Subject: Small six-axis arm for our machine-builder customers

We supply builders of machine-tending cells and small assembly lines, who fit a robot arm into their own machines. We need a floor-mounted six-axis industrial arm, about 300 a year.

It must carry 6 kg, gripper included, with the load's centre up to 50 mm ahead of and beside the tool flange. Hard moves treble that weight to 180 N. Reach is 900 mm from the base axis to the wrist centre, and the arm must fold until the wrist is within 250 mm of the shoulder joint. The base turns at least 150° and the wrist bends at least 100° to either side. In short moves we want 250°/s from the three main axes and 340°/s from the wrist, with a repeatability of ±0.05 mm.

It stands between machines, so it may be no wider than 320 mm. It may weigh no more than 60 kg, because fitters set it down with a small hoist. Swarf dust and splashes call for IP54. A 4 mm air line and the tool's wires must run inside the arm to the forearm.

The floor plates have M10 holes on a 180 mm square. Grippers fit six M5 on a 27 mm circle, with a 10 mm H7 centre and a 4 mm pin. Our 220 V cabinet holds the amplifiers and the stop circuit, and everything plugs in at the rear of the base. The arm must know its position at power-up without a homing run.

ISO 10218-1 applies. In particular, no axis may drop when power fails, and the base needs an end stop that holds the loaded, stretched arm at full speed.

Your machining and assembly shop would build it. It has no heat-treatment furnace, and hard moulds or press tools are out for this run.

The designer's answer:

**What the load asks of each joint**

The worst pose is the arm stretched level. From the shoulder (J2) to the flange is 455 + 420 + 90 = 965 mm, and the load's centre lies 50 mm further out. The payload then asks 6 × 9.81 × 1.015 = 60 N·m of J2. I estimate 93 N·m more from the links. At 180 N the sum is 183 + 93 = 276 N·m. Accelerating the links adds about 5.7 kg·m² × 19.3 rad/s² = 110 at J2 and at most 44 at J3. That makes 386 and 167, below their peaks of 433 and 178.

The elbow (J3) sees 6 × 9.81 × 0.56 = 33 N·m, plus about 22 from forearm and wrist. With the wrist bent, the load's centre stands √(140² + 50²) = 149 mm off the forearm's axis, which sets J4 and J5.

**Reach and folding**

The shoulder axis stands 25 mm ahead of the base axis. The wrist centre therefore reaches 25 + 455 + √(420² + 35²) = 901 mm. Folded 156°, it comes to 220 mm from the shoulder. For that fold, the upper arm needs a fork at the elbow and a trough in its front.

| Choice | Alternative | Why it loses |
|---|---|---|
| Strain wave reducers | Planetary gears with 3 arcmin of play | At 990 mm from the base axis, that play is 0.86 mm |
| No balancer | Spring or gas balancer at J2 | J2 holds its 153 N·m within its 178 N·m rating, and a balancer would crowd the space between the ears |
| J1 motor 90 mm behind the axis, with a belt | Motor on the axis | It blocks the way for twelve lines that run up through the base |
| J3 motor inside the upper arm, with a belt | Motor on the elbow axis | It ends 171 mm from the middle, against 112 for the elbow cover, and puts 1.5 kg at the elbow |
| Cast hollow links | Tubes with machined ends | A plain tube has no trough or fork, and needs joints at both ends |

**Six drives**

| Axis | Motor and drive | Ratio | Steady need, N·m | Need at 180 N | Rated / peak | Top speed, °/s |
|---|---|---|---|---|---|---|
| J1 | 750 W, belt | 80 | inertia only | inertia only | 118 / 304 | 360 |
| J2 | 750 W, direct | 101 | 153 | 276 | 178 / 433 | 285 |
| J3 | 400 W, belt | 80 | 55 | 123 | 73 / 178 | 360 |
| J4 | 100 W, belt | 80 | 10 | 28 | 18 / 43 | 380 |
| J5 | 100 W, belt | 87.5 | 10 | 28 | 16 / 35 | 390 |
| J6 | 50 W, direct | 50 | 3 | 9 | 5.4 / 18 | 615 |

J2's reducer is rated at 178 N·m, and its motor gives as much: 2.39 × 101 at 74% efficiency. The amplifiers must be limited so that each motor stays within its reducer's peak.

The motors are rated at 3000 rpm. J5's top speed takes 390 / 6 × 87.5 = 5690 rpm, below the 6000 rpm limit but only for short moves.

The J2 motor lies in a drum on the near ear and ends 130 mm from the middle, inside covers that measure 280 mm across. The J6 motor lies inside the wrist. A 100 W type, 95 mm long, would end 54 mm behind the wrist axis, and the housing stops at 50.

**Joints that carry load on both sides**

Every reducer has its own crossed roller bearing. J2, J3 and J5 also have a thin ball bearing on the far side, on a hollow steel stub through which the cables pass. The reducer locates the joint. The far outer ring has 0.4 mm of axial float, so the two sides don't fight.

J2's torque enters the arm through fifteen M5 on a 100 mm circle: 433 / 0.05 / 15 = 577 N each. At a friction of 0.1 each needs 5.8 kN of clamping, and an M5 tightened as class 8.8 gives about 7.

**Stopping the base**

A lug on the shoulder meets a steel post just past 168°. Two rubber sleeves cushion light hits; with 170° of travel they would be under 2 mm thick at their inner ends. In a hard hit the 20 × 14 mm blade folds. S355 bar over 16 mm thick yields at 345 MPa: 345 × 20 × 14² / 4 = 338 N·m. The lug rides over the blade's tip a little past 60°, and over 60° the blade absorbs 338 × 1.047 = 354 J. I estimate 240 J from the stretched arm and 60 J from its motor, which leaves 54 J and the steel's hardening as a margin. A 12 mm blade would absorb 260 J, 40 J too few.

Lug and screws must be strong enough to fold the blade. At 630 MPa, the most that S355 should reach, that takes 617 / 0.027 = 22.9 kN. The lug is 21 mm thick near its root and bears about 24 kN, where 17 mm would bear 16. That spares only 5% on an estimate, so before release the lug must be thickened, or lug and cast well proved at 22.9 kN. The post's two M8 screws stand 68 mm apart and are of class 10.9. One is pulled with 22.9 × 42 / 68 = 14 kN and each is sheared with 11.5 kN, against about 30 and 22 kN that they hold. Before release the post must stop the loaded, stretched arm at full speed in a test. The post stands in a well, so that the lug strikes about 27 mm above the blade's root and the blade has room to fold. It is replaced after a hard hit.

J2, J3 and J5 have rubber buffers. J4 and J6 are limited by the controller only.

**Pieces and how they are made**

At 300 a year without hard moulds, sand casting suits the large hollow shapes. They get draft and up to about 2.5 mm of machining stock. The bores that fix an axis in shoulder, upper arm and forearm are cut in one set-up.

| Pieces | Material | Process |
|---|---|---|
| Base, connector box, links, covers | Aluminium A356 | Sand cast, T6 outside, milled |
| Turntable, J1 and J4 pulleys, bearing carrier, J6 adapter, centring ring, grease cap | Aluminium 7075-T6 | Turned, drilled or milled as needed |
| J2 adapter, stubs, input shafts | Steel C45 | Turned; journals ground |
| Stop post | Steel S355 | Milled from flat bar |
| Motor plates | Steel S235 | Laser cut, milled |
| Bottom plate, small lids, saddle clamps | Steel DC01 | Laser cut, clamps bent, zinc plated |
| Roll plate | Aluminium 6061-T6 | Milled |
| Port plate, battery lid | Aluminium 6061-T6 | Laser cut, tapped |
| Cable tubes | Acetal | Turned |
| Gaskets, bushes, buffers | Nitrile rubber | Laser cut |
| Backup board | FR4 | Circuit board |

Motors, reducers, belts, keyed pulleys, bearings, seals and connectors are bought.

**Twelve lines through the joints**

Ten motor lines, one tool cable and one air tube pass J1's 30 mm cable tube. Six lines pass J4's 15 mm tube. A rubber bush grips them at each of J1 to J5, and loose greased lengths take the twist.

At J4, 185° over 530 mm is 350° a metre. J2 and J3 have room for only about 120 and 100 mm, which gives 980 and 1380° a metre. Robot cables are usually rated to about 360° a metre, so the harness is a wear part of unknown life. J2 and J3 need about 330 and 380 mm of free length, or a cable rated for their twist.

**Building and servicing it**

1. Fit the J1 reducer into the base from above and its motor and belt from below, then turntable, shoulder and stop post.
2. Lower the upper arm with its reducer between the ears, dowel it, and insert the J2 motor.
3. Push elbow, cheek and J3 drive on as one group.
4. Add the J4 cartridge, then the forearm, wrist and last two drives.
5. Thread the harness joint by joint as the arm grows, and tension each belt while its motor plate can be reached. Then fit the connector box, set each axis's zero and close the covers.

The J3 belt changes with the forearm propped. The harness runs inside the J1 and J4 belts, so it is changed together with them at the overhaul. A backup cell keeps the encoders' turn count, and a second socket takes the new cell before the old one is drawn.

**Check against the brief**

| Target | Verdict |
|---|---|
| 6 kg, offset 50 mm; 180 N | Drive torque met at J2 to J6, where J2 has the least steady margin, 153 of 178 N·m; bearings and castings to be tested |
| 900 mm reach | Met, 901 mm |
| Fold to 250 mm | Met, 220 mm |
| Base 150°, wrist 100° to either side | Met, 168° and 120° |
| 250 and 340°/s | Met by the drives' top speeds, 285 and 380°/s at the lowest; with the full load to be tested |
| ±0.05 mm | To be tested |
| 320 mm wide | Met, 280 mm with the arm facing forward |
| 60 kg, small hoist | Estimated 52 kg, to be weighed; two M8 lifting threads in the upper arm |
| IP54 | Not yet met; lip seals, O-rings and gaskets are fitted, but the reducer bearings of J2, J3 and J5 still need a lip seal each, and then the arm must be tested |
| Air and tool wires inside | Met, with two ports on the forearm |
| Floor and gripper patterns | Met: 11 mm holes for M10 on a 180 mm square; six M5 on 27 mm, 10 mm H7 centre, 4 mm pin hole |
| 220 V, plugs at the rear | Met, with 220 V motors and all sockets on the rear box |
| Position at power-up | Met by absolute encoders with a backup cell |
| No axis drops | A brake on every motor, which at J3 to J5 holds through a belt; to be tested |
| Base end stop, ISO 10218-1 | To be tested; by the sum the blade absorbs 354 J, against 300 J from arm and motor |
| Rest of ISO 10218-1 | Open; the stop circuit's performance level and a way to move the arm without drive power must be worked out |
| 300 a year, no furnace or hard moulds | Met with sand castings; T6 is done outside |

The weak spots are harness life at J2 and J3, and the single-use stop post. First castings of base, elbow, forearm and its covers should be X-rayed for voids at their heavy places.

design.py (build123d, millimetres) builds the pieces and their assembly, and ends with product, the parts list, where each made piece names the folder of its shop programs. Its other words: bodies: what moves as one, the first standing still; joins: how the copies of a body hold; joints: a tree, each at 0 in the pose drawn; couples: gears, screws, belts and cables; cables: drawn only; order: each copy with the way it comes from, and how far; show: about six seconds of the product at work; stands: false if it is held, hung or bolted down; mounted: what a wall, door or bench holds; yearly: how many are made in a year; spec: the ratings, loads, sizes and flows of such a product; drives: what moves each axis; tools: tool points with their payload. Part 1 of 5:

FILE: design.py
"""Six-axis industrial arm for 6 kg at 900 mm: cast aluminium links, enclosed servo motors, belts and strain wave reducers."""

import math
from collections import defaultdict, namedtuple
from functools import cache
from itertools import accumulate

from build123d import *


# ---------------------------------------------------------------- axes
J2_X, J2_Z = 25, 385
UPPER_ARM = 455
ELBOW_OFFSET = 35
FOREARM = 420
FLANGE_X = 90
LEAN, RISE, DROOP = 45, 5.5, 55
J1_TRAVEL, J5_TRAVEL = 168, 120  # to either side
J2_FORWARD, J2_BACK = 135, 100  # travel of the upper arm from upright
J3_DOWN, J3_UP = 156, 120  # travel of the elbow from straight

AT_J2 = Pos(J2_X, 0, J2_Z)
ARM = AT_J2 * Rot(0, -LEAN, 0)  # z along the upper arm
AT_J3 = ARM * Pos(0, 0, UPPER_ARM)
FORE = AT_J3 * Rot(0, LEAN - RISE, 0) * Pos(0, 0, ELBOW_OFFSET)  # x along the fourth axis
AT_J5 = FORE * Pos(FOREARM, 0, 0)
WRIST = AT_J5 * Rot(0, DROOP, 0)  # x along the sixth axis

# ---------------------------------------------------------------- outer forms
STOCK = 2.5  # machining allowance on the castings
DRAFT = 1.5
GASKET, GASKET_GAP, GASKET_WEB = 1, 0.8, 3  # free, squeezed, and the width of a web

FOOT, FOOT_H, FOOT_R, FOOT_HOLES, FOOT_BLEND = 206, 15, 14, 180, 7
BASE_TOP = 210
BASE_SIDE = [(102, 22), (100, 100), (105, BASE_TOP)]  # radius, height
BOX_X, BOX_END, BOX_ROUND = -145, -200, 3
BOX_LOW, BOX_TOP, BOX_EDGE, BOX_HALF = 10, 198, 53, 76

SHOULDER_LOW, SHOULDER_LEDGE = 211, 248
EAR_IN, EAR_OUT = 56, 63.5
DRUM_R, DRUM_END = 80, -8
# height, centre x, half length, half width
SHOULDER_ROWS = [(205, 0, 104.5, 104.5), (248, 0, 104.5, 104.5), (285, 3, 112, 112), (325, 13, 130, 127), (360, 22, 145, 138),
                 (388, 25, 150, 140), (420, 25, 150, 135), (450, 25, 150, 124), (480, 25, 150, 106)]
# side view of an ear: x, z, taper toward the cover's crown
EAR_LINE = [(135, 233, 2), (104, 240, 2), (84, 252, 3), (70, 272, 5), (69, 298, 6), (80, 322, 8), (97, 345, 9), (109, 385, 11), (98, 427, 11),
            (67, 458, 11), (25, 469, 11), (-17, 458, 11), (-48, 427, 11), (-60, 385, 10), (-68, 345, 7), (-79, 310, 4), (-100, 278, 2), (-135, 258, 2)]
SCOOP_FLOOR = [(125, 233), (100, 245), (72, 254), (40, 272), (0, 282), (-60, 281), (-125, 268)]
LUG = [(98, 212), (130, 216), (130, 220), (98, 240)]  # side view; it meets the stop post just past the first axis's range
LUG_PLAN = [(96, 18), (108, 10.5), (131, 6)]  # x, half width

# upper arm: z, x of the front and rear ridges, their fall over 100 to either side, half width, crown of the sides
ARM_ROWS = [(0, 88, -88, 5, 54, 0.2), (12, 87.6, -87.8, 5, 54, 0.2), (26, 85.5, -87, 5.5, 54, 0.2), (45, 79, -84, 7, 54, 0.3), (85, 60, -78, 11, 54, 0.6),
            (125, 47, -74, 14, 54.5, 2), (165, 41, -71, 15, 58, 3.5), (200, 40, -69, 15, 65, 4), (260, 44, -68, 15, 83, 4), (300, 51, -69, 16, 93, 4),
            (340, 61, -72, 17, 97, 3), (390, 76, -78, 18, 98, 2), (430, 83, -81, 17, 98, 1.5), (459, 84, -82, 16, 98, 1.5)]
ARM_EDGE, ARM_WALL = 7, 6
HUB_IN, HUB_OUT, HUB_CHAMFER = -4, 54, 3
OVERHANG_R, OVERHANG_Z = 83, 22
FORK, CHEEK_Z, CHEEK_END_R = 56, 194, 95  # half the gap between the cheeks; where the loose cheek begins, and the radius of that end
CROTCH_Z = 364
# the trough in the arm's front that the forearm folds into: z, x of its floor, half width
TROUGH_ROWS = [(130, 48, 44), (165, 38, 52), (200, 35, 58), (245, 34, 64), (275, 30, 70), (305, 24, 74), (335, 13, 78), (365, 0, 80), (400, -16, 80)]
# trough and cheeks are eased for the forearm at any roll: x along it and the radius that it sweeps, at these folds of the elbow
ROLL_SWEEP, FOLDS = [(108, 72.6), (135, 73), (200, 76.4), (260, 76.4)], (J3_DOWN + 1.5, -J3_UP - 1)
CAP_SEAT, CAP_CROWN, CAP_BLEND = 101, 112, 5
CAP_LINE = [(-14, 338), (12, 349), (36, 378), (55, 418), (63, 458), (54, 495), (30, 518), (0, 525), (-32, 515), (-54, 490), (-62, 455),
            (-61, 415), (-52, 376), (-37, 348)]

NECK_END, FORE_ROOT = 100, 111
ELBOW_R, ELBOW_HALF = 68, 54.5
# x, half height, half width, corner y, corner z, height of the middle
NECK_ROWS = [(-69, 8, 8, 6, 6, -14), (-64, 25, 25, 19, 19, -14), (-45, 46, 43, 34, 35, -11), (-10, 60, 50, 41, 45, -7), (30, 65, 52, 44, 48, -5),
             (70, 66, 53, 46, 50, -3), (NECK_END, 65, 56, 50, 51, 0), (110, 65, 56, 50, 51, 0)]
FORE_ROWS = [(105, 65, 56, 50, 51, 0), (130, 66, 59, 50, 52, 0), (200, 68, 65, 54, 55, 0), (280, 67, 66, 55, 54, 0), (340, 62, 66, 56, 51, 0),
             (395, 54, 66, 57, 47, 0), (420, 48, 66, 58, 43, 0), (440, 41, 65, 58, 36, 0), (455, 29, 61, 56, 25, 0), (463, 16, 56, 53, 13, 0), (466, 6, 49, 47, 5, 0)]
TINE_IN, TINE_OUT, SLOT_X, COVER_X = 40, 46, 336, 119
WRIST_R, WRIST_HALF, WRIST_TAIL, WRIST_FACE = 45, 38.5, -49, 50


# ---------------------------------------------------------------- helpers
def across(y, x=0, z=0):
    """The plane at y that faces -y; its own x and y are x and z."""
    return Plane((x, y, z), (1, 0, 0), (0, -1, 0))


def ahead(x, y=0, z=0):
    """The plane at x that faces +x; its own x and y are y and z."""
    return Plane((x, y, z), (0, 1, 0), (1, 0, 0))


def level(z, x=0, y=0):
    return Plane((x, y, z), (1, 0, 0), (0, 0, 1))


def block(x0, x1, y0, y1, z0, z1):
    return Solid.make_box(abs(x1 - x0), abs(y1 - y0), abs(z1 - z0), level(min(z0, z1), min(x0, x1), min(y0, y1)))


def peg(plane, d, length, draft=0):
    """A cylinder or, with draft, a cone that stands on the plane; a negative length hangs under it."""
    plane = plane if length > 0 else Plane(plane.origin, plane.x_dir, -plane.z_dir)
    if not draft:
        return Solid.make_cylinder(d / 2, abs(length), plane)
    return Solid.make_cone(d / 2, d / 2 - abs(length) * math.tan(math.radians(draft)), abs(length), plane)


def folded(angle):
    """The forearm's frame in the upper arm's, with the elbow bent by angle from straight."""
    return Pos(0, 0, UPPER_ARM) * Rot(0, angle - 90, 0) * Pos(0, 0, ELBOW_OFFSET)


def circle_of(d, count, start=0, x=0, y=0):
    return at_angles(d, [start + k * 360 / count for k in range(count)], x, y)


def at_angles(d, angles, x=0, y=0):
    return [(x + d / 2 * math.cos(math.radians(a)), y + d / 2 * math.sin(math.radians(a))) for a in angles]


def even(rows, count):
    """Rows at even steps, on curves that pass through the given ones and never overshoot them."""
    steps = [math.hypot(b[0] - a[0], max(abs(v - u) for u, v in zip(a[1:3], b[1:3]))) for a, b in zip(rows, rows[1:])]
    rates = [[(v - u) / h for u, v in zip(a, b)] for a, b, h in zip(rows, rows[1:], steps)]
    slopes = [rates[0], *([2 * p * q / (p + q) if p * q > 0 else 0 for p, q in zip(a, b)] for a, b in zip(rates, rates[1:])), rates[-1]]
    out = []
    for i in range(count):
        s, k = i * sum(steps) / (count - 1), 0
        while k < len(steps) - 1 and s > steps[k]:
            s, k = s - steps[k], k + 1
        t, h = s / steps[k], steps[k]
        out.append([(1 + 2 * t) * (1 - t) ** 2 * a + t * (1 - t) ** 2 * h * p + t * t * (3 - 2 * t) * b + t * t * (t - 1) * h * q
                    for a, b, p, q in zip(rows[k], rows[k + 1], slopes[k], slopes[k + 1])])
    return out


def side_line(points, y, inset=0, taper=0, closed=True):
    """A spline at y through anticlockwise (x, z, taper) points, each drawn in by inset and by its share of the taper."""
    flat, moved = [Vector(p[0], y, p[1]) for p in points], []
    for k, p in enumerate(flat):
        before = (p - flat[k - 1]).normalized() if closed or k else Vector()
        after = (flat[(k + 1) % len(flat)] - p).normalized() if closed or k < len(flat) - 1 else Vector()
        way = (before + after).normalized()
        moved.append(p + Vector(-way.Z, 0, way.X) * (inset + (taper and taper * points[k][2])))
    path = flat + flat[:closed]
    return Edge.make_spline(moved, periodic=closed, parameters=[0, *accumulate((b - a).length for a, b in zip(path, path[1:]))])


def shut(edge, z):
    """An open side line, closed down or up to the height z."""
    a, b = edge @ 0, edge @ 1
    corners = [b, Vector(b.X, b.Y, z), Vector(a.X, a.Y, z), a]
    return Wire([edge, *(Edge.make_line(p, q) for p, q in zip(corners, corners[1:]))])


def cushion(x, high, wide, corner_y, corner_z, middle):
    """A section of elbow or forearm: four crowned sides and four tight corners."""
    spot = lambda y, z: Vector(x, y, middle + z)
    legs = []
    for sy, sz in ((1, 1), (-1, 1), (-1, -1), (1, -1)):
        corner, ends = spot(sy * corner_y, sz * corner_z), [spot(sy * wide, sz * 0.45 * corner_z), spot(sy * 0.45 * corner_y, sz * high)][::sy * sz]
        legs.append((corner + (ends[0] - corner) * 0.25, corner, corner + (ends[1] - corner) * 0.25))
    crowns = [spot(0, high), spot(-wide, 0), spot(0, -high), spot(wide, 0)]
    edges = []
    for leg, crown, following in zip(legs, crowns, legs[1:] + legs[:1]):
        edges += [Edge.make_bezier(*leg), Edge.make_bezier(leg[2], crown * 2 - (leg[2] + following[0]) / 2, following[0])]
    return Wire(edges)


def cushion_body(rows, wall=0, tip=-1):
    """A link lofted through its rows or, with a wall, the room inside it; tip is the row at the closed end."""
    if wall:
        end, way = rows[tip][0], 1 if tip == 0 else -1
        rows = [(x + way * wall * max(0, 1 - abs(x - end) / 45), *(v - min(wall, v * wall / 42) for v in sizes), middle) for x, *sizes, middle in rows]
    return Solid.make_loft([cushion(*row) for row in even(rows, 26)])


def shoulder_bulge(wall=0):
    """The shoulder seen from the front: round on the base, swelling over the second axis."""
    def oval(z, x, long, wide):
        return Wire([Edge.make_spline([Vector(x + (long - wall) * u, (wide - wall) * v, z) for u, v in circle_of(2, 16, 180)], periodic=True, parameters=list(range(17)))])
    return Solid.make_loft([oval(*row) for row in even(SHOULDER_ROWS, 14)])


@cache
def shoulder_cover_body(wall=0):
    ear = Solid.make_loft([shut(side_line(EAR_LINE, -y, wall + 1.5, taper, False), 200) for y, taper in ((55, -0.05), (100, 0.5), (145, 1.6))])
    body = (ear & shoulder_bulge(wall)).solid()
    crease = [e for e in body.edges() if e.bounding_box().min.Y < -110]
    return body if wall else body.fillet(7, crease)


def arm_quarter(row, wall, end, side):
    """A quarter of the upper arm's section, from a ridge round the edge to the crown of a side."""
    z, front, rear, taper, half, crown = row
    ridge = Vector((front if end > 0 else rear) - end * 1.05 * wall, 0, z)
    top = Vector((front + rear) / 2, side * (half - wall), z)
    corner = Vector(ridge.X - end * taper / 100 * (half - wall - crown), side * (half - wall - crown), z)
    brow = Vector((corner.X + top.X) / 2, top.Y, z)
    before, after = (corner + (p - corner).normalized() * (ARM_EDGE - wall / 2) for p in (ridge, brow))
    return [Edge.make_line(ridge, before), Edge.make_bezier(before, corner, after), Edge.make_bezier(after, brow, top)]


@cache
def arm_body(wall=0):
    """The upper arm before its fork is cut: lofted between the axes, and round about each."""
    rows = even(ARM_ROWS, 24)
    sections = [Wire([e for end, side in ((1, 1), (-1, 1), (-1, -1), (1, -1)) for e in arm_quarter(row, wall, end, side)[::end * side]]) for row in rows]
    faces = [f for f in Solid.make_loft(sections).faces() if len(f.edges()) == 4]
    for row, way in ((rows[0], 1), (rows[-1], -1)):
        axis = Axis(((row[1] + row[2]) / 2, 0, row[0]), (0, way, 0))
        faces += [Face.revolve(e, 180, axis) for side in (1, -1) for e in arm_quarter(row, wall, 1, side)]
    return Solid(Shell(faces))


# ---------------------------------------------------------------- machined features
UP, DOWN, NEAR, FAR, FRONT, BACK = (0, 0, 1), (0, 0, -1), (0, -1, 0), (0, 1, 0), (1, 0, 0), (-1, 0, 0)
PITCH = {3: 0.5, 4: 0.7, 5: 0.8, 6: 1, 8: 1.25, 12: 1, 20: 1.5}
CLEARANCE = {3: 3.4, 4: 4.5, 5: 5.5, 6: 6.6, 8: 9}
COUNTERBORE = {3: 6.5, 4: 8, 5: 10, 6: 11, 8: 14}
LEAD_IN = 0.4
DOWEL_TRAVEL = 1  # a dowel's slot is so much longer than wide
ZERO_D = 4  # the pin and the key that find the zero of each axis

# Each feature starts at its spots on a face that looks along way; it reaches depth into the metal and clears what stands above.
Cut = namedtuple("Cut", "kind label way spots d depth above more", defaults=(0, 0, 0, None))


def on_x(x, points=((0, 0),)):
    return [(x, y, z) for y, z in points]


def on_y(y, points=((0, 0),)):
    return [(x, y, z) for x, z in points]


def on_z(z, points=((0, 0),)):
    return [(x, y, z) for x, y in points]


def facing(way, spot=(0, 0, 0)):
    first, way = Vector(FAR if way[0] else FRONT), Vector(way)
    return Plane(spot, first - way * first.dot(way), way)


def tap_drill(m):
    return math.ceil(10 * (m - PITCH[m]) - 0.01) / 10


def faced(label, way, at):
    """All that stands beyond a plane."""
    return Cut("face", label, way, [tuple(at * abs(w) for w in way)])


def flat(label, way, corner, opposite, r=10, keep=()):
    """A rectangular pocket or step between two corners, with inside radius r; keep lists bosses (end, end, width) that stay."""
    return Cut("flat", label, way, [corner, opposite], 2 * r, more=keep)


def slot(label, way, ends, d, depth, above=0):
    return Cut("slot", label, way, ends, d, depth, above)


def recess(label, way, spots, d, depth, above=0):
    return Cut("recess", label, way, spots, d, depth, above)


def seat(label, way, spots, d, depth, lead=LEAD_IN):
    """A fitted bore with a lead-in."""
    return Cut("seat", label, way, spots, d, depth, more=lead)


def drilled(label, way, spots, d, depth, above=0):
    return Cut("drill", label, way, spots, d, depth, above)


def sunk(label, way, spots, d, above):
    """A counterbore or spot face whose floor lies at the spots."""
    return Cut("sink", label, way, spots, d, 0, above)


def tapped(label, way, spots, m, depth):
    return Cut("tap", label, way, spots, m, depth)


def reamed(label, way, spots, d, depth):
    return Cut("ream", label, way, spots, d, depth)


def dowel_slot(way, spots, d, depth):
    """A slot at the second spot that points at the pilot or dowel at the first and only clocks the piece, so that their distance may scatter."""
    hole, middle = map(Vector, spots)
    ends = [tuple(middle + (middle - hole).normalized() * (end * DOWEL_TRAVEL / 2)) for end in (-1, 1)]
    return Cut("fitted_slot", "dowel slot", way, ends, d, depth)


def dowel_seats(way, spots, d, depth):
    """A reamed hole that locates the piece, and a slot that clocks it."""
    return [reamed("dowel hole", way, spots[:1], d, depth), dowel_slot(way, spots, d, depth)]


def zero_notch(way, spot, outward, depth):
    """One of a pair of notches in the rims of a joint; at the zero of the axis a gauge key drops into both."""
    return slot("zero notch", way, [tuple(Vector(spot) + Vector(outward) * by) for by in (-1, 3)], ZERO_D, depth)


def drill_depth(cut):
    """How deep the drill's full diameter goes."""
    return cut.depth + {"tap": 2 * PITCH.get(cut.d, 0), "ream": 1}.get(cut.kind, 0)


def cutters(cut):
    """The solids that a feature removes."""
    plane, r = facing(cut.way), cut.d / 2
    local = [plane.to_local_coords(Vector(s)) for s in cut.spots]
    if cut.kind == "face":
        return [peg(facing(cut.way, cut.spots[0]), 1400, 60)]
    if cut.kind in ("flat", "slot", "fitted_slot"):
        a, b = local
        with BuildPart() as pocket:
            with BuildSketch(plane.offset(min(a.Z, b.Z) - cut.depth)), Locations(((a.X + b.X) / 2, (a.Y + b.Y) / 2)):
                if cut.kind == "flat":
                    RectangleRounded(abs(b.X - a.X), abs(b.Y - a.Y), r)
                else:
                    SlotCenterToCenter((b - a).length, cut.d, rotation=math.degrees(math.atan2(b.Y - a.Y, b.X - a.X)))
            extrude(amount=abs(b.Z - a.Z) + cut.depth + cut.above)
            for start, end, d in cut.more or ():
                add(peg(facing(cut.way, start), d, 200) if start == end else cutters(slot("", cut.way, [start, end], d, 1, 200)), mode=Mode.SUBTRACT)
        return pocket.part.solids()
    if cut.kind == "teeth":
        groove = Solid.extrude(groove_section(cut.more).translate(cut.spots[0]), Vector(cut.way) * -cut.depth)
        return [groove.rotate(Axis.Z, k * 360 / cut.more.teeth) for k in range(cut.more.teeth)]
    if cut.kind == "countersink":
        return [spun([(0, 0.2), (r + 0.2, 0.2), (0, -cut.depth)]).moved(Location(facing(cut.way, s))) for s in cut.spots]
    top = cut.above + 0.2
    rim = [(r + cut.more + top, top), (r, -cut.more)] if cut.kind == "seat" and cut.more else [(r, top)]
    core = {"tap": tap_drill(cut.d) / 2 if cut.d in PITCH else 0, "ream": r - 0.1}.get(cut.kind)
    floor = [(core, -cut.depth), (core, -drill_depth(cut))] if core else []
    point = 0.6 * (core or r) * (cut.kind in ("tap", "ream", "drill"))
    tool = spun([(0, top), *rim, (r, -cut.depth), *floor, (0, -drill_depth(cut) - point)])
    return [tool.moved(Location(facing(cut.way, s))) for s in cut.spots]


def machine(cuts):
    """Takes the features out of the part that is being built: faces and pockets first, then the holes."""
    holes = ("sink", "drill", "tap", "ream")
    for cut in cuts:
        if cut.kind not in holes:
            add(cutters(cut), mode=Mode.SUBTRACT, clean=False)
    for kind in holes:
        if tools := [tool for cut in cuts if cut.kind == kind for tool in cutters(cut)]:
            add(tools, mode=Mode.SUBTRACT, clean=False)


def finished(blank, cuts):
    with BuildPart() as piece:
        add(blank, clean=False)
        machine(cuts)
    return piece.part


def other_side(cuts):
    flip = lambda p: (p[0], -p[1], p[2])
    return [c._replace(way=flip(c.way), spots=[flip(s) for s in c.spots]) for c in cuts]


def spun(profile):
    """An (r, z) outline revolved about z."""
    return Solid.revolve(Face(Wire.make_polygon([(r, 0, z) for r, z in profile])), 360, Axis.Z)


def broken(steps, size=LEAD_IN):
    """An anticlockwise (diameter, z) outline as (r, z), with every outside corner chamfered."""
    points, out = [Vector(d / 2, z) for d, z in steps], []
    for a, p, b in zip(points[-1:] + points, points, points[1:] + points[:1]):
        if p.X and (p - a).normalized().cross((b - p).normalized()).Z > 0.5 and min((a - p).length, (b - p).length) > 2.2 * size:
            out += [p + (a - p).normalized() * size, p + (b - p).normalized() * size]
        else:
            out.append(p)
    return [(round(p.X, 4), round(p.Y, 4)) for p in out]


def turned(steps, cuts=(), size=LEAD_IN):
    """A lathe piece from its (diameter, z) outline, with the features that mill and drill add."""
    with BuildPart() as piece:
        with BuildSketch(Plane.XZ):
            Polygon(*broken(steps, size), align=None)
        revolve(axis=Axis.Z)
        machine(cuts)
    return piece.part


def sleeve(bore, d, z0, z1):
    return [(bore, z0), (d, z0), (d, z1), (bore, z1)]


def ridged(points, y0, y1, draft=1.2):
    """A prism along y on an anticlockwise (x, z) polygon, with draft to both sides of y = 0."""
    def outline(y):
        corners, by = [Vector(x, y, z) for x, z in points], abs(y) * math.tan(math.radians(draft))
        normals = [Vector(a.Z - b.Z, 0, b.X - a.X).normalized() for a, b in zip(corners[-1:] + corners, corners)]
        return Wire.make_polygon([p + (m + n) * (by / (1 + m.dot(n))) for p, m, n in zip(corners, normals, normals[1:] + normals[:1])])
    return Solid.make_loft([outline(y) for y in sorted({y0, 0, y1})], ruled=True)


def oblong(x0, x1, z0, z1):
    return [(x0, z0), (x1, z0), (x1, z1), (x0, z1)]


def lugs(plane, points, centre, d, length, reach=20):
    """Screw bosses, each drawn out away from centre so that it runs into the wall."""
    out = []
    for x, y in points:
        toward = centre(x, y) if callable(centre) else centre
        way = (Vector(x, y) - Vector(*toward)).normalized() * (reach / 2)
        with BuildPart() as boss:
            with BuildSketch(plane), Locations((x + way.X, y + way.Y)):
                SlotCenterToCenter(reach, d, rotation=math.degrees(math.atan2(way.Y, way.X)))
            extrude(amount=length)
        out.append(boss.part.solid())
    return out


def join(*shapes):
    for shape in shapes:
        add(shape, clean=False)


def take(*shapes):
    for shape in shapes:
        add(shape, mode=Mode.SUBTRACT, clean=False)


def trim(shape):
    add(shape, mode=Mode.INTERSECT, clean=False)


# ---------------------------------------------------------------- drives, bearings and their seats
# AC servo motors with the usual 80, 60 and 40 mm flanges; stator, brake and length are measured back from the flange.
# The types that stand in a reducer's grease have an oil seal in the pilot; seal is its diameter and width.
Motor = namedtuple("Motor", "side corner pilot pilot_h pcd holes screw flange shaft shaft_l key stator brake length plug seal", defaults=((),))
M750 = Motor(80, 104, 70, 3, 90, 4, 6, 9, 19, 35, 6, 68, 98, 122, 1.2, (30, 7))
M400 = Motor(60, 78, 50, 3, 70, 4, 5, 6, 14, 30, 5, 62, 91, 114, 1.2)
M100 = Motor(40, 54, 30, 2.5, 46, 2, 4, 5, 8, 25, 3, 48, 75, 95, 1)
M50 = M100._replace(stator=36, brake=63, length=83, seal=(16, 5))
# hollow strain wave units, sizes 32 and 17, measured from the seat of the flange
Hollow = namedtuple("Hollow", "od flange pcd screw body depth out out_d out_pcd bore shaft tail in_d in_pcd in_screw post_pcd posts post_screw")
R1 = Hollow(147, 11, 132, 5, 115, 32.5, 25, 97, 72, 36, 44, 39.5, 54, 45, 4, 102, (60, 120, 240, 300), 5)
R4 = Hollow(84, 7, 74, 3, 64, 28.5, 20, 54, 40, 19, 24, 35.5, 32, 25.5, 3, 55, (-20, 40, 160), 4)
# hat-type strain wave units, sizes 32, 25 and flat 17, measured from the face of the flexspline's brim
Hat = namedtuple("Hat", "od ring pcd holes screw spline_d length spline_pcd spline_holes spline_screw teeth_d shaft key cam o_rings")
R2 = Hat(142, 23, 132, range(15, 360, 30), 5, 110, 39, 100, [90 + 22.5 * k for k in range(1, 16)], 5, 81, 19, 6, (9, 35), (100, 86))
R3 = Hat(110, 18, 102, range(15, 360, 30), 4, 85, 34, 77, range(10, 360, 30), 4, 63, 14, 5, (16, 31), (86, 66))
R5 = Hat(80, 11, 74, range(15, 360, 30), 3, 61, 18.5, 54, range(15, 360, 30), 3, 44, 8, 0, (7, 15.5), ())
R5_SCREWS = at_angles(R5.pcd, [a for a in R5.holes if 30 < a % 180 < 150])  # the other four holes lie over the sixth motor
DIAPHRAGM_GAP = 0.5  # a flexspline bears on its rigid rim only
# housed cup-type strain wave unit, size 17, measured from the back of its flange. It is the nose of the wrist, and its output is the tool flange
Cup = namedtuple("Cup", "od flange pcd screw body length pilot pilot_h teeth_d out_d")
R6 = Cup(79, 8, 71, 4, 62, 37, 48, 2, 44, 38)
TOOL_CENTRE, TOOL_PCD, TOOL_PIN = 10, 27, 4  # a tool is centred by the 10 H7 bore, clocked by the 4 H7 pin hole and held by six M5
# HTD 5M and 3M belts; land is how far the pulley's rim lies inside the pitch line, and extra how many more teeth the motor's pulley has
Belt = namedtuple("Belt", "pitch teeth centres width land groove groove_depth tip back extra", defaults=(0,))
B1 = Belt(5, 44, 90, 15, 0.57, 3.3, 2.2, 0.45, 1.1)
B3 = Belt(5, 22, 177.5, 9, 0.57, 3.3, 2.2, 0.45, 1.1)
B4 = Belt(3, 36, 36, 9, 0.38, 2, 1.3, 0.25, 0.8)
B5 = Belt(3, 28, 180, 6, 0.38, 2, 1.3, 0.25, 0.8, 4)
FLARE = 8  # of a groove's flanks
# support side of a joint: ball bearing, lip seal and hollow stub; pilot is how far the stub reaches past the bearing
Support = namedtuple("Support", "d od width seal_od seal_w bore pcd screw screw_l thread_l pilot head")
S2 = Support(60, 78, 10, 72, 7, 38, 49, 4, 25, 7.5, 12, 2)
S5 = Support(40, 52, 7, 47, 4, 24, 32, 3, 16, 12.5, 8.5, 1)
CORD, CORD_GROOVE = 1.5, (2.1, 1.2)  # O-rings, and the width and depth of their grooves
SLIP = 0.02  # play of a pilot, off the shaft
TIGHT = 0.01  # interference of a wave generator on its ground seat, and of an m6 pull dowel in its reamed hole
SNUG = 0.005  # of a ball bearing on its journal, ground to k5; the thin bearings on the stubs have C3 clearance
EASY = 0.006  # play of an outer ring that is pushed home out of reach, in an H6 seat
FLOAT = 0.4  # axial room of a floating bearing


def pitch_d(belt):
    return belt.pitch * belt.teeth / math.pi


def motor_end(belt):
    return belt._replace(teeth=belt.teeth + belt.extra, extra=0)


def belt_lean(belt):
    """The angle, in radians, at which each run of a belt spreads toward the motor."""
    return math.asin((pitch_d(motor_end(belt)) - pitch_d(belt)) / 2 / belt.centres)


def motor_holes(motor, turn=0, x=0, y=0):
    return circle_of(motor.pcd, motor.holes, 45 + turn, x, y)


def support_seat(y, centre, s):
    """Bearing and seal bores, from the far side; y is where the bearing stands. The reducer locates the joint, so the outer ring floats."""
    return [seat("bearing seat", FAR, on_y(y + s.width, [centre]), s.od, s.width + FLOAT),
            seat("seal seat", FAR, on_y(y - FLOAT, [centre]), s.seal_od, s.seal_w + 2 - FLOAT)]


def stub_seat(y, face, centre, s):
    """Pilot and threads for a hollow stub whose bearing stands at y."""
    floor = y - s.pilot
    return [seat("stub pilot", FAR, on_y(face, [centre]), s.d, face - floor), tapped("stub screws", FAR, on_y(floor, circle_of(s.pcd, 4, 45, *centre)), s.screw, s.thread_l)]


J1_SEAT, J1_SEAL_Z, J1_SEAL_D, J1_SEAL_OD = 198, 202, 160, 180
J1_MOTOR_Z, J1_PLATE_T = 135.5, 8
TABLE_TOP, TABLE_D, TABLE_PILOT = 233, 190, 88
TABLE_SCREWS = at_angles(172, [side + a for side in (90, 270) for a in (-24, -8, 8, 24)])
TABLE_DOWEL = [(-70, 0)]
J2 = (J2_X, J2_Z)
J2_BEARING_Y = 63
ADAPTER_D = 146
DRUM_RING, DRUM_SCREWS, DRUM_DOWELS = 13, at_angles(R2.pcd, (30, 90, 150, 210, 240, 270, 300, 330)), at_angles(118, (82, 262))
DOWEL_BOSS_D = 18  # cast round each dowel, in the opening of the drum's ring
PULL_DOWEL, PULL_THREAD = (6, 24), (4, 6)  # ISO 8735: the threaded end stands proud in the drum, where a slide hammer draws it
J3 = (0, UPPER_ARM)
J3_BEARING_Y, J3_SPLINE_Y, J3_PAD_Y, J3_BELT_Y = 63.5, -57.5, -64, -70
J3_BRIM_Y = J3_SPLINE_Y + R3.length
J3_BELT_ANGLE, J3_MOTOR_TURN, J3_PLATE_T = 265.5, -150, 8
J3_MOTOR = at_angles(2 * B3.centres, [J3_BELT_ANGLE], *J3)[0]
J3_PLATE_SLOTS = [(-38, -14), (14, 37)]
J3_PLATE_SCREWS = [tuple(Vector(*J3_MOTOR) + Vector(p).rotate(Axis.Z, J3_MOTOR_TURN))[:2] for p in J3_PLATE_SLOTS]
# A jack screw slants down between the runs of the belt onto the edge of the motor plate; it is turned through the near elbow cover
JACK_M, JACK_L, JACK_LEAN, JACK_BOSS_D, JACK_BOSS_L, JACK_EDGE = 5, 25, 30, 12, 30, 42
ELBOW_J3 = (0, -ELBOW_OFFSET)
J4_SEAT, J4_MOTOR_X, J4_PLATE_T, J4_BELT_ANGLE = 110, 56.5, 5, -81
J4_MOTOR = at_angles(2 * B4.centres, [J4_BELT_ANGLE])[0]
# with the forearm rolled to 45 and to 135 degrees these screws lie open; forearm and fourth drive then draw off together on the harness's slack
ROLL_SCREWS, ROLL_DOWELS = [(y, z) for y in (-44, 44) for z in (-44, 44)], [(34, 52), (-48, -32)]
J5 = (FOREARM, 0)
J5_SPLINE_Y, J5_BEARING_Y, J5_BELT_Y, J5_MOTOR_Y, J5_PLATE_T, CARRIER_T = -40.5, 44, -55, -35, 5, 3.5
J5_BRIM_Y = J5_SPLINE_Y + R5.length
# the carrier passes through the near tine and takes the circular spline by its outside pilot
CARRIER_D, CARRIER_SEAT, CARRIER_RIM, CARRIER_SCREWS = 64, 3, (76, 2.5), at_angles(70, (30, *range(90, 271, 30), 330))
CARRIER_FLAT, CARRIER_FLAT_ANGLE = 36, 62
GREASE_CAP_T = 1.5
J5_SEAT_Y = J5_BRIM_Y + GREASE_CAP_T
J5_MOTOR = (FOREARM - B5.centres, 0)
J5_PLATE_SLOTS = [(x, z) for x in (-12, 12) for z in (-31, 31)]
J5_PLATE_SCREWS = [(J5_MOTOR[0] + x, z) for x, z in J5_PLATE_SLOTS]
J6_MOTOR_X, J6_SEAT, J6_PILOT = 41, FLANGE_X - R6.length, 58
NOSE_SCREWS = circle_of(R6.pcd, 6, 30)


# ---------------------------------------------------------------- buffers and zero marks
STOP_PAD, ELBOW_PAD, STOP_GAP = (30, 24, 5), (16, 14, 5), 0.6
# a pin passes these holes with the upper arm upright, the forearm square to it and the wrist straight
J2_ZERO, J3_ZERO, J5_ZERO = (-10, -94), (0, 51), (0, 35)


def pad_seat(link, spot, outward, along, pad):
    """Where a pad's underside lies, so that a link at the end of its range has STOP_GAP to go at this spot of its skin."""
    away = Vector(outward).normalized()
    return link * Location(Plane(Vector(spot) + away * (STOP_GAP + pad[2]), along, -away))


def pad_land(at, pad, depth):
    return block(-pad[0] / 2, pad[0] / 2, -pad[1] / 2, pad[1] / 2, -depth, 0).moved(at)


def beside(centre, offset):
    return [(centre[0] + offset[0], centre[1] + offset[1])]


J2_PADS = [pad_seat(AT_J2 * Rot(0, J2_FORWARD, 0), (52.6, -40, 93), (1, -0.117, 0.4), (-0.4, 0, 1), STOP_PAD),
           pad_seat(AT_J2 * Rot(0, -J2_BACK, 0), (-69.1, -40, 120), (-1, -0.137, 0.11), (0.11, 0, 1), STOP_PAD)]
J3_PADS = [pad_seat(folded(J3_DOWN), (99, -43, -54.6), (0, -0.5, -0.866), FRONT, ELBOW_PAD), pad_seat(folded(-J3_UP), (99, 0, 65), UP, FRONT, ELBOW_PAD)]
J5_PADS = [Location(Plane((SLOT_X + 6.5, 0, z), FAR, FRONT)) for z in (-48.5, 48.5)]


# ---------------------------------------------------------------- base and connector box
BASE_WALL, HATCH_Z, HATCH_R, HATCH_HALF = 11, 12, 80, 43
HATCH_SCREWS = [*at_angles(171, (0, 60, 120, 240, 300)), (-110, -47), (-110, 47), (-139, -25), (-139, 25)]
BOX_SCREWS = [(side * y, z) for side in (-1, 1) for y, z in ((50, 19), (66, 68), (58, 178))]
FOOT_BOLTS = oblong(-FOOT_HOLES / 2, FOOT_HOLES / 2, -FOOT_HOLES / 2, FOOT_HOLES / 2)
POST_X = -125
# the stop post stands in a well, so that the lug meets it well above its root and it has room to fold
WELL, WELL_Z, WELL_R, WELL_WALL = (23, 93), 172, 5, 6
POST_SCREWS, POST_BOSS_D, POST_BOSS_L = [(POST_X, -34), (POST_X, 34)], 17, 20
SPOT_FACE_D, SPOT_FACE_Z = 18, FOOT_H - 0.3  # a square seat for each floor bolt
BASE_EARTH, SITE_EARTH = (-48, 36), (-68, 93)  # for the strap from the box, and for a second, 10 mm2 earth lead from the site


def barrel(x, inset=0):
    """Section of the rear box: bowed sides, and a slight ridge above and below for draft."""
    low, top, edge, half = BOX_LOW + inset, BOX_TOP - inset, BOX_EDGE - 0.6 * inset, BOX_HALF - inset
    spot = lambda y, z: Vector(x, y, z)
    corners = [spot(edge, low), spot(edge, top), spot(-edge, top), spot(-edge, low)]
    ridges = [spot(0, top + 1.2), spot(0, low - 1.2)]
    edges = []
    for k, side in enumerate((1, -1)):
        a, b, c = corners[2 * k], corners[2 * k + 1], corners[2 - 2 * k]
        edges += [Edge.make_three_point_arc(a, spot(side * half, (low + top) / 2), b), Edge.make_line(b, ridges[k]), Edge.make_line(ridges[k], c)]
    return Wire(edges)


def barrel_blend(r=14, sunk_in=0.2):
    """The hollow blend between a side of the rear box and the round body."""
    side, body, sections = barrel(0).edges().sort_by(Axis.Y)[-1], Edge.make_three_point_arc(*on_y(0, BASE_SIDE)), []
    for k in range(7):
        spot = side @ (0.004 + 0.992 * k / 6)
        y, radius = spot.Y - sunk_in, body.closest_points((100, 0, spot.Z))[0].X - sunk_in
        centre = Vector(-math.sqrt((radius + r) ** 2 - (y + r) ** 2), y + r)
        a, b, inside = Vector(centre.X, y), centre.normalized() * radius, centre.normalized() * (radius - 2) - Vector(5, 9)
        arc = Edge.make_three_point_arc(a, centre + ((a + b) / 2 - centre).normalized() * r, b)
        sections.append(Wire([arc, Edge.make_line(b, inside), Edge.make_line(inside, a)]).translate((0, 0, spot.Z)))
    return Solid.make_loft(sections)


def foot_blend(outline):
    """The fillet between the body and the foot, which runs out at the foot's sides."""
    r, z = BASE_SIDE[0][0] - 0.2, FOOT_H - 0.2
    with BuildPart() as blend:
        with BuildSketch(Plane.XZ):
            Polygon(*oblong(r - 5, r + FOOT_BLEND, z - 5, z + FOOT_BLEND), align=None)
            with Locations((r + FOOT_BLEND, z + FOOT_BLEND)):
                Circle(FOOT_BLEND, mode=Mode.SUBTRACT)
        revolve(axis=Axis.Z)
        extrude(outline, 2 * FOOT_H, mode=Mode.INTERSECT)
    return blend.part


@cache
def base_outer():
    half, lean = FOOT / 2, 2
    with BuildPart() as base:
        with BuildSketch(level(-STOCK)) as foot:
            Polygon((-half, -half), (half, -half), (half + lean, 0), (half, half), (-half, half), (-half - lean, 0), align=None)
            fillet([v for v in foot.vertices() if abs(v.Y) > 1], FOOT_R)
        extrude(amount=FOOT_H + 10)
        with BuildSketch(Plane.YZ):  # draft of the foot's top
            Polygon((-half - 1, -STOCK), (half + 1, -STOCK), (half + 1, FOOT_H), (0, FOOT_H + lean), (-half - 1, FOOT_H), align=None)
        extrude(amount=FOOT, both=True, mode=Mode.INTERSECT)
        with BuildSketch(Plane.XZ):
            with BuildLine():
                ThreePointArc(*BASE_SIDE)
                Polyline(BASE_SIDE[2], (BASE_SIDE[2][0], BASE_TOP + STOCK), (0, BASE_TOP + STOCK), (0, 5), (BASE_SIDE[0][0] + 0.6, 5), BASE_SIDE[0])
            make_face()
        revolve(axis=Axis.Z)
        extrude(Face(barrel(BOX_X - STOCK)), 100, dir=FRONT)
        join(barrel_blend(), barrel_blend().mirror(Plane.XZ), foot_blend(foot.sketch))
        join(ridged(oblong(BOX_X, POST_X + 16, BOX_TOP - 5, BOX_TOP + STOCK), -50, 50))  # stock on the rim of the well
    return base.part


@cache
def base_room():
    with BuildPart() as room:
        with BuildSketch(Plane.XZ) as inside:
            Polygon((0, -10), (HATCH_R, -10), (HATCH_R, 24), (91, 30), (89, 100), (93, 184), (R1.body / 2 - STOCK, 184), (R1.body / 2 - STOCK, J1_SEAT + STOCK),
                    (80, J1_SEAT + STOCK), (87, J1_SEAL_Z + STOCK), (87, BASE_TOP + 10), (0, BASE_TOP + 10), align=None)
            fillet([v for v in inside.vertices() if v.X > 90], 5)
        revolve(axis=Axis.Z)
        extrude(Face(barrel(BOX_X - 10, BASE_WALL)), 120, dir=FRONT)
        with BuildSketch(level(-10)), Locations((-83, 0)):  # the first motor goes in from below
            RectangleRounded(100, 2 * HATCH_HALF, 6)
        extrude(amount=40)
        with BuildSketch(level(WELL_Z - WELL_WALL, POST_X)):  # the well lies in a beam from wall to wall
            Rectangle(WELL[0] + 2 * WELL_WALL, 2 * BOX_HALF)
        extrude(amount=BOX_TOP - WELL_Z, mode=Mode.SUBTRACT)
        take(*[peg(level(WELL_Z, *spot), POST_BOSS_D, -POST_BOSS_L) for spot in POST_SCREWS], *lugs(ahead(BOX_X - STOCK), [BASE_EARTH], (0, 50), 13, 15, 8))
        with BuildSketch(level(WELL_Z + STOCK, POST_X)):
            RectangleRounded(*(size - 2 * STOCK for size in WELL), WELL_R)
        extrude(amount=BASE_TOP - WELL_Z)
    return room.part


def base_cuts():
    return [
        faced("foot", DOWN, 0),
        recess("seat of the bottom plate", DOWN, on_z(0), 2 * HATCH_R + 22, HATCH_Z),
        flat("seat of the bottom plate, rear", DOWN, (-165, -HATCH_HALF - 11, -1), (-50, HATCH_HALF + 11, HATCH_Z)),
        # behind the foot the seat runs out through the barrel's sides, where its walls would be a feather edge
        *[flat("run-out of the seat", DOWN, (-165, side * HATCH_HALF, HATCH_Z - 1), (-FOOT / 2 - 2, side * (HATCH_HALF + 22), HATCH_Z)) for side in (-1, 1)],
        drilled("floor bolts M10", DOWN, on_z(0, FOOT_BOLTS), 11, FOOT_H + 2),
        Cut("back", "seats of the floor bolts", DOWN, on_z(SPOT_FACE_Z + 0.2, FOOT_BOLTS), SPOT_FACE_D, 1.8, more=(10.5, 3)),
        reamed("floor dowels", DOWN, on_z(0, [(70, -90), (70, 90)]), 8, 8),
        tapped("bottom plate screws", DOWN, on_z(HATCH_Z, HATCH_SCREWS), 4, 14),
        tapped("site earth", DOWN, on_z(0, [SITE_EARTH]), 6, FOOT_H + 2.5),
        flat("rear face, lower half", DOWN, (BOX_X - 25, -100, 0), (BOX_X, 100, 105)),
        faced("top rim", UP, BASE_TOP),
        seat("seal seat", UP, on_z(BASE_TOP), J1_SEAL_OD, BASE_TOP - J1_SEAL_Z),
        recess("reducer face", UP, on_z(J1_SEAL_Z), 166, J1_SEAL_Z - J1_SEAT),
        seat("reducer bore", UP, on_z(J1_SEAT), R1.body, 15),
        tapped("reducer screws", UP, on_z(J1_SEAT, circle_of(R1.pcd, 12)), R1.screw, 16),
        flat("rim of the well", UP, (-165, -65, BOX_TOP), (-108, 65, BOX_TOP + 4)),
        flat("well of the stop post", UP, (POST_X - WELL[0] / 2, -WELL[1] / 2, WELL_Z), (POST_X + WELL[0] / 2, WELL[1] / 2, BOX_TOP + 1), WELL_R),
        tapped("stop post screws", UP, on_z(WELL_Z, POST_SCREWS), 8, POST_BOSS_L + 2.5),
        zero_notch(UP, (0, BASE_SIDE[2][0], BASE_TOP), FAR, 6),
        flat("rear face, upper half", UP, (BOX_X - 25, -100, 103), (BOX_X, 100, BOX_TOP + 3)),
        tapped("box and earth screws", BACK, on_x(BOX_X, [*BOX_SCREWS, BASE_EARTH]), 4, 12),
    ]


def make_base():
    return finished(base_outer() - base_room(), base_cuts())


BOX_FACE, BOX_WALL = BOX_X - GASKET_GAP, 5
SOCKET, SOCKET_SIZE, SOCKET_WINDOW = (-37, 108), (43, 80), (35, 48)  # bulkhead housing of size 6 B, four M4 on 70 x 32
SOCKET_SCREWS = [(SOCKET[0] + y, SOCKET[1] + z) for y in (-16, 16) for z in (-35, 35)]
PORT_X, SIGNAL_PORT = -184, (-36, 167)
TOOL_PORT, AIR_PORT = (36, 167), (-38, 52)
EARTH_X, EARTHS = -187, [(-22, 46), (-30, 27)]
# cell and backup board come out with a lid in the rear face
LID, LID_WINDOW, BATTERY_LID = (24, 82.5), (58, 97), (70, 117, 5)
LID_HOLES, CELL, BOARD = oblong(-20, 20, -53.5, 53.5), (0, -22), (0, 27.5)
CELL_D, CELL_L, CELL_PAD, BOARD_SIZE, BOARD_LIFT = 26.2, 50, (20, 24, 1), (50, 40), 4
BOARD_HOLES = [(y, z) for y in (-20, 20) for z in (-15, 15)]
BOARD_SCREWS = [(BOARD[0] + y, BOARD[1] + z) for y, z in BOARD_HOLES]
# each half of the harness is tied to a lug beside it
BUNDLE_D, BUNDLE_X, BUNDLE_Y, TIE_Z = 16, -166, 46.5, 90
TIE_W, TIE_T, TIE_EYE_T, TIE_HOLE, TIE_HEAD = 3.6, 1.2, 1.8, 4.4, (6.4, 8.8, 4.6)
TIE_REACH, TIE_LIFT = BUNDLE_D / 2 + TIE_HEAD[2] + TIE_HOLE, (BUNDLE_D + TIE_T + TIE_HEAD[0]) / 2
TIE_SCREWS, TIE_X = [(side * (BUNDLE_Y + TIE_REACH), TIE_Z) for side in (-1, 1)], BUNDLE_X - TIE_LIFT
SLEEVE_D, SADDLE_HOLES = 27, 46


def saddle_screws(x, y, turn=0):
    return circle_of(SADDLE_HOLES, 2, turn, x, y)


def box_hollow(grow=0):
    """The concave top of the connector box."""
    with BuildPart() as hollow:
        with BuildSketch(Plane.XZ), Locations((-203, 207)):
            Circle(51 + grow)
        extrude(amount=100, both=True)
    return hollow.part


@cache
def box_outer():
    with BuildPart() as box:
        loft([Face(barrel(BOX_FACE + STOCK)), Face(barrel(BOX_END - 1.5, 1.5))])
        take(box_hollow())
        brow = box.faces().filter_by(GeomType.CYLINDER).edges().sort_by(Axis.Y)
        fillet([brow[0], brow[-1]], BOX_ROUND)
        join(*[peg(ahead(-150, *port), 32, PORT_X + 148.5, 3) for port in (SIGNAL_PORT, TOOL_PORT)])
    return box.part


@cache
def box_room():
    floor = BOX_END + BOX_WALL + 1
    with BuildPart() as room:
        loft([Face(barrel(BOX_FACE + 8, BOX_WALL)), Face(barrel(floor, BOX_WALL + 1.5))])
        take(box_hollow(BOX_WALL))
        join(*[peg(ahead(-140, *port), 24, PORT_X + 148, 2) for port in (SIGNAL_PORT, TOOL_PORT)])
        take(*[peg(ahead(PORT_X + 8, *port), 36, -20) for port in (SIGNAL_PORT, TOOL_PORT)])
        take(*lugs(ahead(floor - 1), BOX_SCREWS, (0, 104), 14, 70))
        take(*[peg(ahead(floor - 1, *p), 11, EARTH_X - floor + 2.5, 5) for p in EARTHS])
        take(*lugs(ahead(floor - 1), TIE_SCREWS, (0, TIE_Z), 10, TIE_X - floor + 2.5))
    return room.part


def box_cuts():
    return [
        faced("joint face", FRONT, BOX_FACE),
        sunk("earth bosses", FRONT, on_x(EARTH_X, EARTHS), 12, 2),
        sunk("tie lugs", FRONT, on_x(TIE_X, TIE_SCREWS), 11, 2),
        tapped("earth screws", FRONT, on_x(EARTH_X, EARTHS), 4, 8.5),
        tapped("tie screws", FRONT, on_x(TIE_X, TIE_SCREWS), 4, 8.5),
        drilled("box screws", FRONT, on_x(BOX_FACE, BOX_SCREWS), CLEARANCE[4], 11),
        faced("rear face", BACK, BOX_END),
        *[flat(label, BACK, (BOX_END - 1, y - w / 2, z - h / 2), (BOX_END + 7, y + w / 2, z + h / 2), 3)
          for label, (y, z), (w, h) in (("socket window", SOCKET, SOCKET_WINDOW), ("battery window", LID, LID_WINDOW))],
        tapped("socket and lid screws", BACK, on_x(BOX_END, SOCKET_SCREWS + [(LID[0] + y, LID[1] + z) for y, z in LID_HOLES]), 4, 8),
        recess("port faces", BACK, on_x(PORT_X, [SIGNAL_PORT, TOOL_PORT]), 30, 0, 17),
        tapped("signal port M20 x 1.5", BACK, on_x(PORT_X, [SIGNAL_PORT]), 20, 11.5),
        tapped("tool port M12 x 1", BACK, on_x(PORT_X, [TOOL_PORT]), 12, 10.5),
        tapped("air port M12 x 1", BACK, on_x(BOX_END, [AIR_PORT]), 12, 8.5),
        sunk("box screw heads", BACK, on_x(BOX_FACE - 10, BOX_SCREWS), COUNTERBORE[4], 45),
    ]


def make_connector_box():
    return finished(box_outer() - box_room(), box_cuts())

# ---------------------------------------------------------------- shoulder and its covers
# cover screws: where the heads sit, screw length, places
COVER_SCREWS = [(116, 60, at_angles(133, (3, 61, 119, 177), *J2)), (96, 40, [(54, 307), (-57, 325)]), (86, 30, [(53, 256), (-47, 256)])]
COVER_SPOTS = [p for _, _, spots in COVER_SCREWS for p in spots]
COVER_WALL = 4
SADDLE_DROP, SADDLE_Y = 76, 77
J2_SADDLE_TURN = -19
J2_SADDLE = at_angles(2 * SADDLE_DROP, [270 + J2_SADDLE_TURN], *J2)[0]


def scoop(y, width, grow=0):
    """The room between the ears, down to the scooped floor."""
    return Solid.extrude(Face(shut(side_line(SCOOP_FLOOR, y, grow, closed=False), 480)), (0, width, 0))


def saddle_pad(y, spot, turn=0):
    with BuildPart() as pad:
        with BuildSketch(facing(FAR, (spot[0], y, spot[1]))):
            SlotCenterToCenter(SADDLE_HOLES, 18, rotation=-turn)
        extrude(amount=SADDLE_Y + STOCK - y, taper=2)
    return pad.part


def stop_lug():
    with BuildPart() as lug:
        with BuildSketch(level(SHOULDER_LOW - 5)) as plan:
            Polygon(*[(x, -y) for x, y in LUG_PLAN], *LUG_PLAN[::-1], align=None)
            fillet(plan.vertices().group_by(Axis.X)[1], 10)
        extrude(amount=40)
        trim(ridged(LUG, -20, 20, 3))
    return lug.part


@cache
def shoulder_outer():
    face, ledge = EAR_OUT + STOCK, SHOULDER_LEDGE + STOCK
    with BuildPart() as shoulder:
        join(Solid.make_loft([shut(side_line(EAR_LINE, y, abs(y) * 0.024, closed=False), SHOULDER_LOW - STOCK) for y in (-110, 0, 110)], ruled=True))
        trim(shoulder_bulge())
        with BuildSketch(Plane.YZ):  # room for the covers
            Polygon((face, ledge + 1.5), (130, ledge), (130, 500), (face, 500), align=None)
            mirror(about=Plane.YZ)
        extrude(amount=200, both=True, mode=Mode.SUBTRACT, clean=False)
        join(stop_lug(), peg(across(face, *J2), S2.od + 20, -S2.width, 3))
        join(saddle_pad(face, J2_SADDLE, J2_SADDLE_TURN))
    return shoulder.part


@cache
def shoulder_room():
    with BuildPart() as drum:  # the second motor lies in here
        join(peg(across(DRUM_END - DRUM_RING - STOCK, *J2), 2 * DRUM_R - 14, 55))
        take(*lugs(across(-45), COVER_SCREWS[0][2], J2, 11, 40))
        join(peg(across(5, *J2), 110, 40))
        take(*lugs(across(DRUM_END + STOCK, *J2), DRUM_DOWELS, (0, 0), DOWEL_BOSS_D, DRUM_RING + 2 * STOCK))
    with BuildPart() as cellar:  # the harness leaves the first axis under the scoop
        join(peg(level(TABLE_TOP + 9), 190, 50))
        trim(block(-110, 110, 3 - EAR_IN, EAR_IN - 3, 0, 400))
        take(scoop(-70, 140, 7), block(55, 120, -70, 70, 0, 400))
        with BuildSketch(across(75, -3, 259)):
            RectangleRounded(56, 18, 6)
        extrude(amount=150)
        join(peg(level(SHOULDER_LOW - 10), TABLE_PILOT - 2 * STOCK, 45), peg(level(SHOULDER_LOW - 10), TABLE_D - 2, TABLE_TOP - STOCK - SHOULDER_LOW + 10))
    # the adapter of the second reducer is lowered into this half rim
    cradle = peg(across(DRUM_END + STOCK, *J2), ADAPTER_D + 10, 5) & block(-90, 90, -20, 0, -90, -15).moved(ARM)
    with BuildPart() as gap:
        join(scoop(-EAR_IN, 2 * EAR_IN))
        take(peg(across(DRUM_END - 0.5, *J2), 2 * DRUM_R, 60), peg(across(DRUM_END + STOCK, *J2), ADAPTER_D - 4, 5), cradle)
        take(*[pad_land(at, STOP_PAD, 13) for at in J2_PADS])
        join(drum.part, peg(across(50, *J2), S2.seal_od - 2 * STOCK, -35))
    return Compound([gap.part, cellar.part])


def shoulder_cuts():
    ring_y, ring = DRUM_END - DRUM_RING, lambda spots: [(J2_X + x, J2_Z + z) for x, z in spots]
    bosses = [(*on_y(EAR_OUT, [J2, J2]), S2.od + 14), (*on_y(EAR_OUT, saddle_screws(*J2_SADDLE, J2_SADDLE_TURN)), 14)]
    return [
        faced("skirt", DOWN, SHOULDER_LOW),
        recess("turntable face", DOWN, on_z(SHOULDER_LOW), TABLE_D + 3, TABLE_TOP - SHOULDER_LOW),
        seat("turntable pilot", DOWN, on_z(TABLE_TOP), TABLE_PILOT, 10),
        drilled("turntable screws", DOWN, on_z(TABLE_TOP, TABLE_SCREWS), CLEARANCE[6], 20),
        dowel_slot(DOWN, on_z(TABLE_TOP, [(0, 0), *TABLE_DOWEL]), 6, 10),
        zero_notch(DOWN, (0, BASE_SIDE[2][0], SHOULDER_LOW), FAR, 6),
        flat("near ear and ledge", NEAR, (-140, -EAR_OUT, SHOULDER_LEDGE), (140, -110, 500)),
        sunk("adapter screw heads", NEAR, on_y(ring_y, ring(DRUM_SCREWS)), 12, STOCK + 1),
        drilled("adapter screws", NEAR, on_y(ring_y, ring(DRUM_SCREWS)), CLEARANCE[6], DRUM_RING + 0.5),
        reamed("adapter dowels", NEAR, on_y(ring_y - STOCK, ring(DRUM_DOWELS)), 6, DRUM_RING + STOCK + 0.5),
        Cut("back", "end of the drum and its cradle", NEAR, on_y(DRUM_END + 0.2, [J2]), ADAPTER_D, 5.8, more=(90, 25)),
        tapped("near cover screws", NEAR, on_y(-EAR_OUT, COVER_SPOTS), 4, 12),
        flat("far ear and ledge", FAR, (-140, EAR_OUT, SHOULDER_LEDGE), (140, 110, 500), keep=bosses),
        slot("saddle pad", FAR, on_y(SADDLE_Y, saddle_screws(*J2_SADDLE, J2_SADDLE_TURN)), 20, 0, STOCK + 1),
        recess("bearing boss", FAR, on_y(J2_BEARING_Y + S2.width, [J2]), S2.od + 18, 0, STOCK + 1),
        *support_seat(J2_BEARING_Y, J2, S2),
        tapped("far cover screws", FAR, on_y(EAR_OUT, COVER_SPOTS), 4, 9.5),
        reamed("zero pin", FAR, on_y(EAR_OUT, beside(J2, J2_ZERO)), ZERO_D, EAR_OUT - EAR_IN + 0.5),
        tapped("saddle screws", FAR, on_y(SADDLE_Y, saddle_screws(*J2_SADDLE, J2_SADDLE_TURN)), 4, 9),
    ]


def make_shoulder():
    return finished(shoulder_outer() - shoulder_room(), shoulder_cuts())


@cache
def shoulder_cover_outer():
    return shoulder_cover_body() & block(-200, 200, -EAR_OUT + 1, -200, SHOULDER_LEDGE - 1, 500)


@cache
def shoulder_cover_room():
    with BuildPart() as room:
        join(shoulder_cover_body(COVER_WALL))
        take(lugs(across(-50), COVER_SPOTS, lambda x, z: J2 if z > 360 else (0, z) if z > 280 else (x, 400), 12, 100))
        trim(block(-200, 200, -57, -200, SHOULDER_LEDGE - 6, 500))
    return room.part


def shoulder_cover_cuts():
    face = -EAR_OUT - GASKET_GAP
    return [
        faced("joint face", FAR, face),
        drilled("screws", FAR, on_y(face, COVER_SPOTS), CLEARANCE[4], 33),
        faced("lower edge", DOWN, SHOULDER_LEDGE + GASKET_GAP),
        *[sunk("screw heads", NEAR, on_y(-y, spots), COUNTERBORE[4], 26) for y, _, spots in COVER_SCREWS],
        drilled("long screws", NEAR, on_y(-COVER_SCREWS[0][0], COVER_SCREWS[0][2]), CLEARANCE[4], 20),
    ]


@cache
def make_shoulder_cover_near():
    return finished(shoulder_cover_outer() - shoulder_cover_room(), shoulder_cover_cuts())


def make_shoulder_cover_far():
    return mirror(make_shoulder_cover_near(), Plane.XZ)


# ---------------------------------------------------------------- upper arm, cheek and elbow covers
# cheek screws: where the heads sit, screw length, places
CHEEK_SCREWS = [(70, 25, [(24, 255), (-47, 255)]), (87, 40, [(28, 326), (-40, 324)])]
CHEEK_SPOTS = [p for _, _, spots in CHEEK_SCREWS for p in spots]
CHEEK_DOWELS = [(-12, 217), (8, 337)]
CHEEK_END = (0, CHEEK_Z + CHEEK_END_R)
CAP_SCREWS, CAP_HEAD_Y, CAP_RIM = [(11, 517), (56, 458), (-50, 482), (36, 392), (-53, 410), (-14, 345)], 104, 13
J3_SADDLE_TURN = -6
J3_SADDLE = at_angles(2 * SADDLE_DROP, [270 + J3_SADDLE_TURN], *J3)[0]
# slung by an M8 swivel eye on either side, the robot hangs upright with the upper arm 40 degrees forward and the elbow folded 130
TRANSPORT_HOLE, TRANSPORT_Y = (41, 86), -52.2
EYE_M, EYE_SEAT_D, EYE_THREAD_L = 8, 22, 18  # seats the 20 mm collar of DIN 580, with the full thread under it
EYE_PLUG_D, EYE_PLUG_H = 12, 1.6  # the low head passes the ears
GROOVE, GROOVE_W, LID_W, LID_T, LID_Y = [(0, 0), (0, 71)], 26, 30, 1, HUB_OUT - 1.2  # the harness's way across the hub
HUB_LID_D = 56  # keeps the second reducer's grease from the harness
KEY_HOLE_D, KEY_HOLES = 8, [(x, y, z) for (x, z), y in zip(J3_PLATE_SCREWS, (92, 74))]  # a long key clamps the third motor's plate through these
ZERO_BLOCK, ZERO_BOSS_D, ZERO_Y = (-21, 1, 4, 26, -101), 13, 0  # takes the zero pin from the far side; a screw plugs its near end


def roll_sweeps(grow=0):
    """What the rolling forearm sweeps, folded down and folded back."""
    outline = [(r + grow, x - grow) for x, r in ROLL_SWEEP]
    return [spun([(0, outline[0][1]), *outline, (0, outline[-1][1])]).moved(folded(angle) * Rot(0, 90, 90 + math.copysign(90, angle))) for angle in FOLDS]


def fork_gap(grow=0):
    """What the elbow and the forearm sweep between the cheeks."""
    length, width, height = ELBOW_PAD
    with BuildPart() as gap:
        join(block(-120, 120, -90, 90, CROTCH_Z - 2 * grow, 580))
        join(Solid.make_loft([Wire([Edge.make_ellipse(75 + grow, half + grow, level(z, x + 75))]) if half < 75 else
                              Wire([Edge.make_ellipse(half + 1 + grow, half + grow, level(z, x + half + 1))]) for z, x, half in TROUGH_ROWS]))
        join(Solid.extrude(Face(Wire([Edge.make_ellipse(80 + grow, 69.5 + 0.8 * grow, ahead(-40))])), (240, 0, 0)).moved(folded(-J3_UP)))
        trim(ridged([(-80, 280), (20, 132), (52, 132), (95, 370), (95, 555), (-95, 555), (-95, 370)], -FORK - 6 - grow, FORK + 1.2 * grow))
        join(*[sweep & ridged(oblong(-85, 85, 220, 400), -80, 80) for sweep in roll_sweeps(0.8 * grow)])
        join(block(-length / 2 - 1 - grow, length, -width / 2 - 1 - grow, width / 2 + 1 + grow, -0.8 * grow, height).moved(J3_PADS[1]))
        if not grow:
            join(block(-length / 2 - 1, length, -width / 2, width / 2, 0, height).moved(J3_PADS[0]))
            take(pad_land(J3_PADS[0], ELBOW_PAD, 6))
    return gap.part


def cap_prism(y0, y1, inset=0):
    return Solid.make_loft([Wire([side_line(CAP_LINE, y, inset + 0.035 * (abs(y) - CAP_SEAT))]) for y in (y0, y1)])


def capped_arm(side):
    """The upper arm with the boss of one elbow cover blended into it."""
    boss = cap_prism(side * 80, side * (CAP_SEAT + STOCK))
    body = (arm_body() + boss).solid()
    rim = body.faces().sort_by(Axis((0, 0, 0), (0, side, 0)))[-1].edge()
    flank = next(f for f in body.faces() if len(f.edges()) > 1 and rim in f.edges())
    return body.fillet(CAP_BLEND, [e for e in flank.edges() if all(abs(v.Y) < CAP_SEAT for v in e.vertices())])


def cheek_side(y, grow, draft):
    """All on the near side of y that lies above the round end of the cheek."""
    return peg(across(y, *CHEEK_END), 2 * (CHEEK_END_R + grow), 60, draft) + block(-120, 120, y, y - 60, CHEEK_END[1], 600)
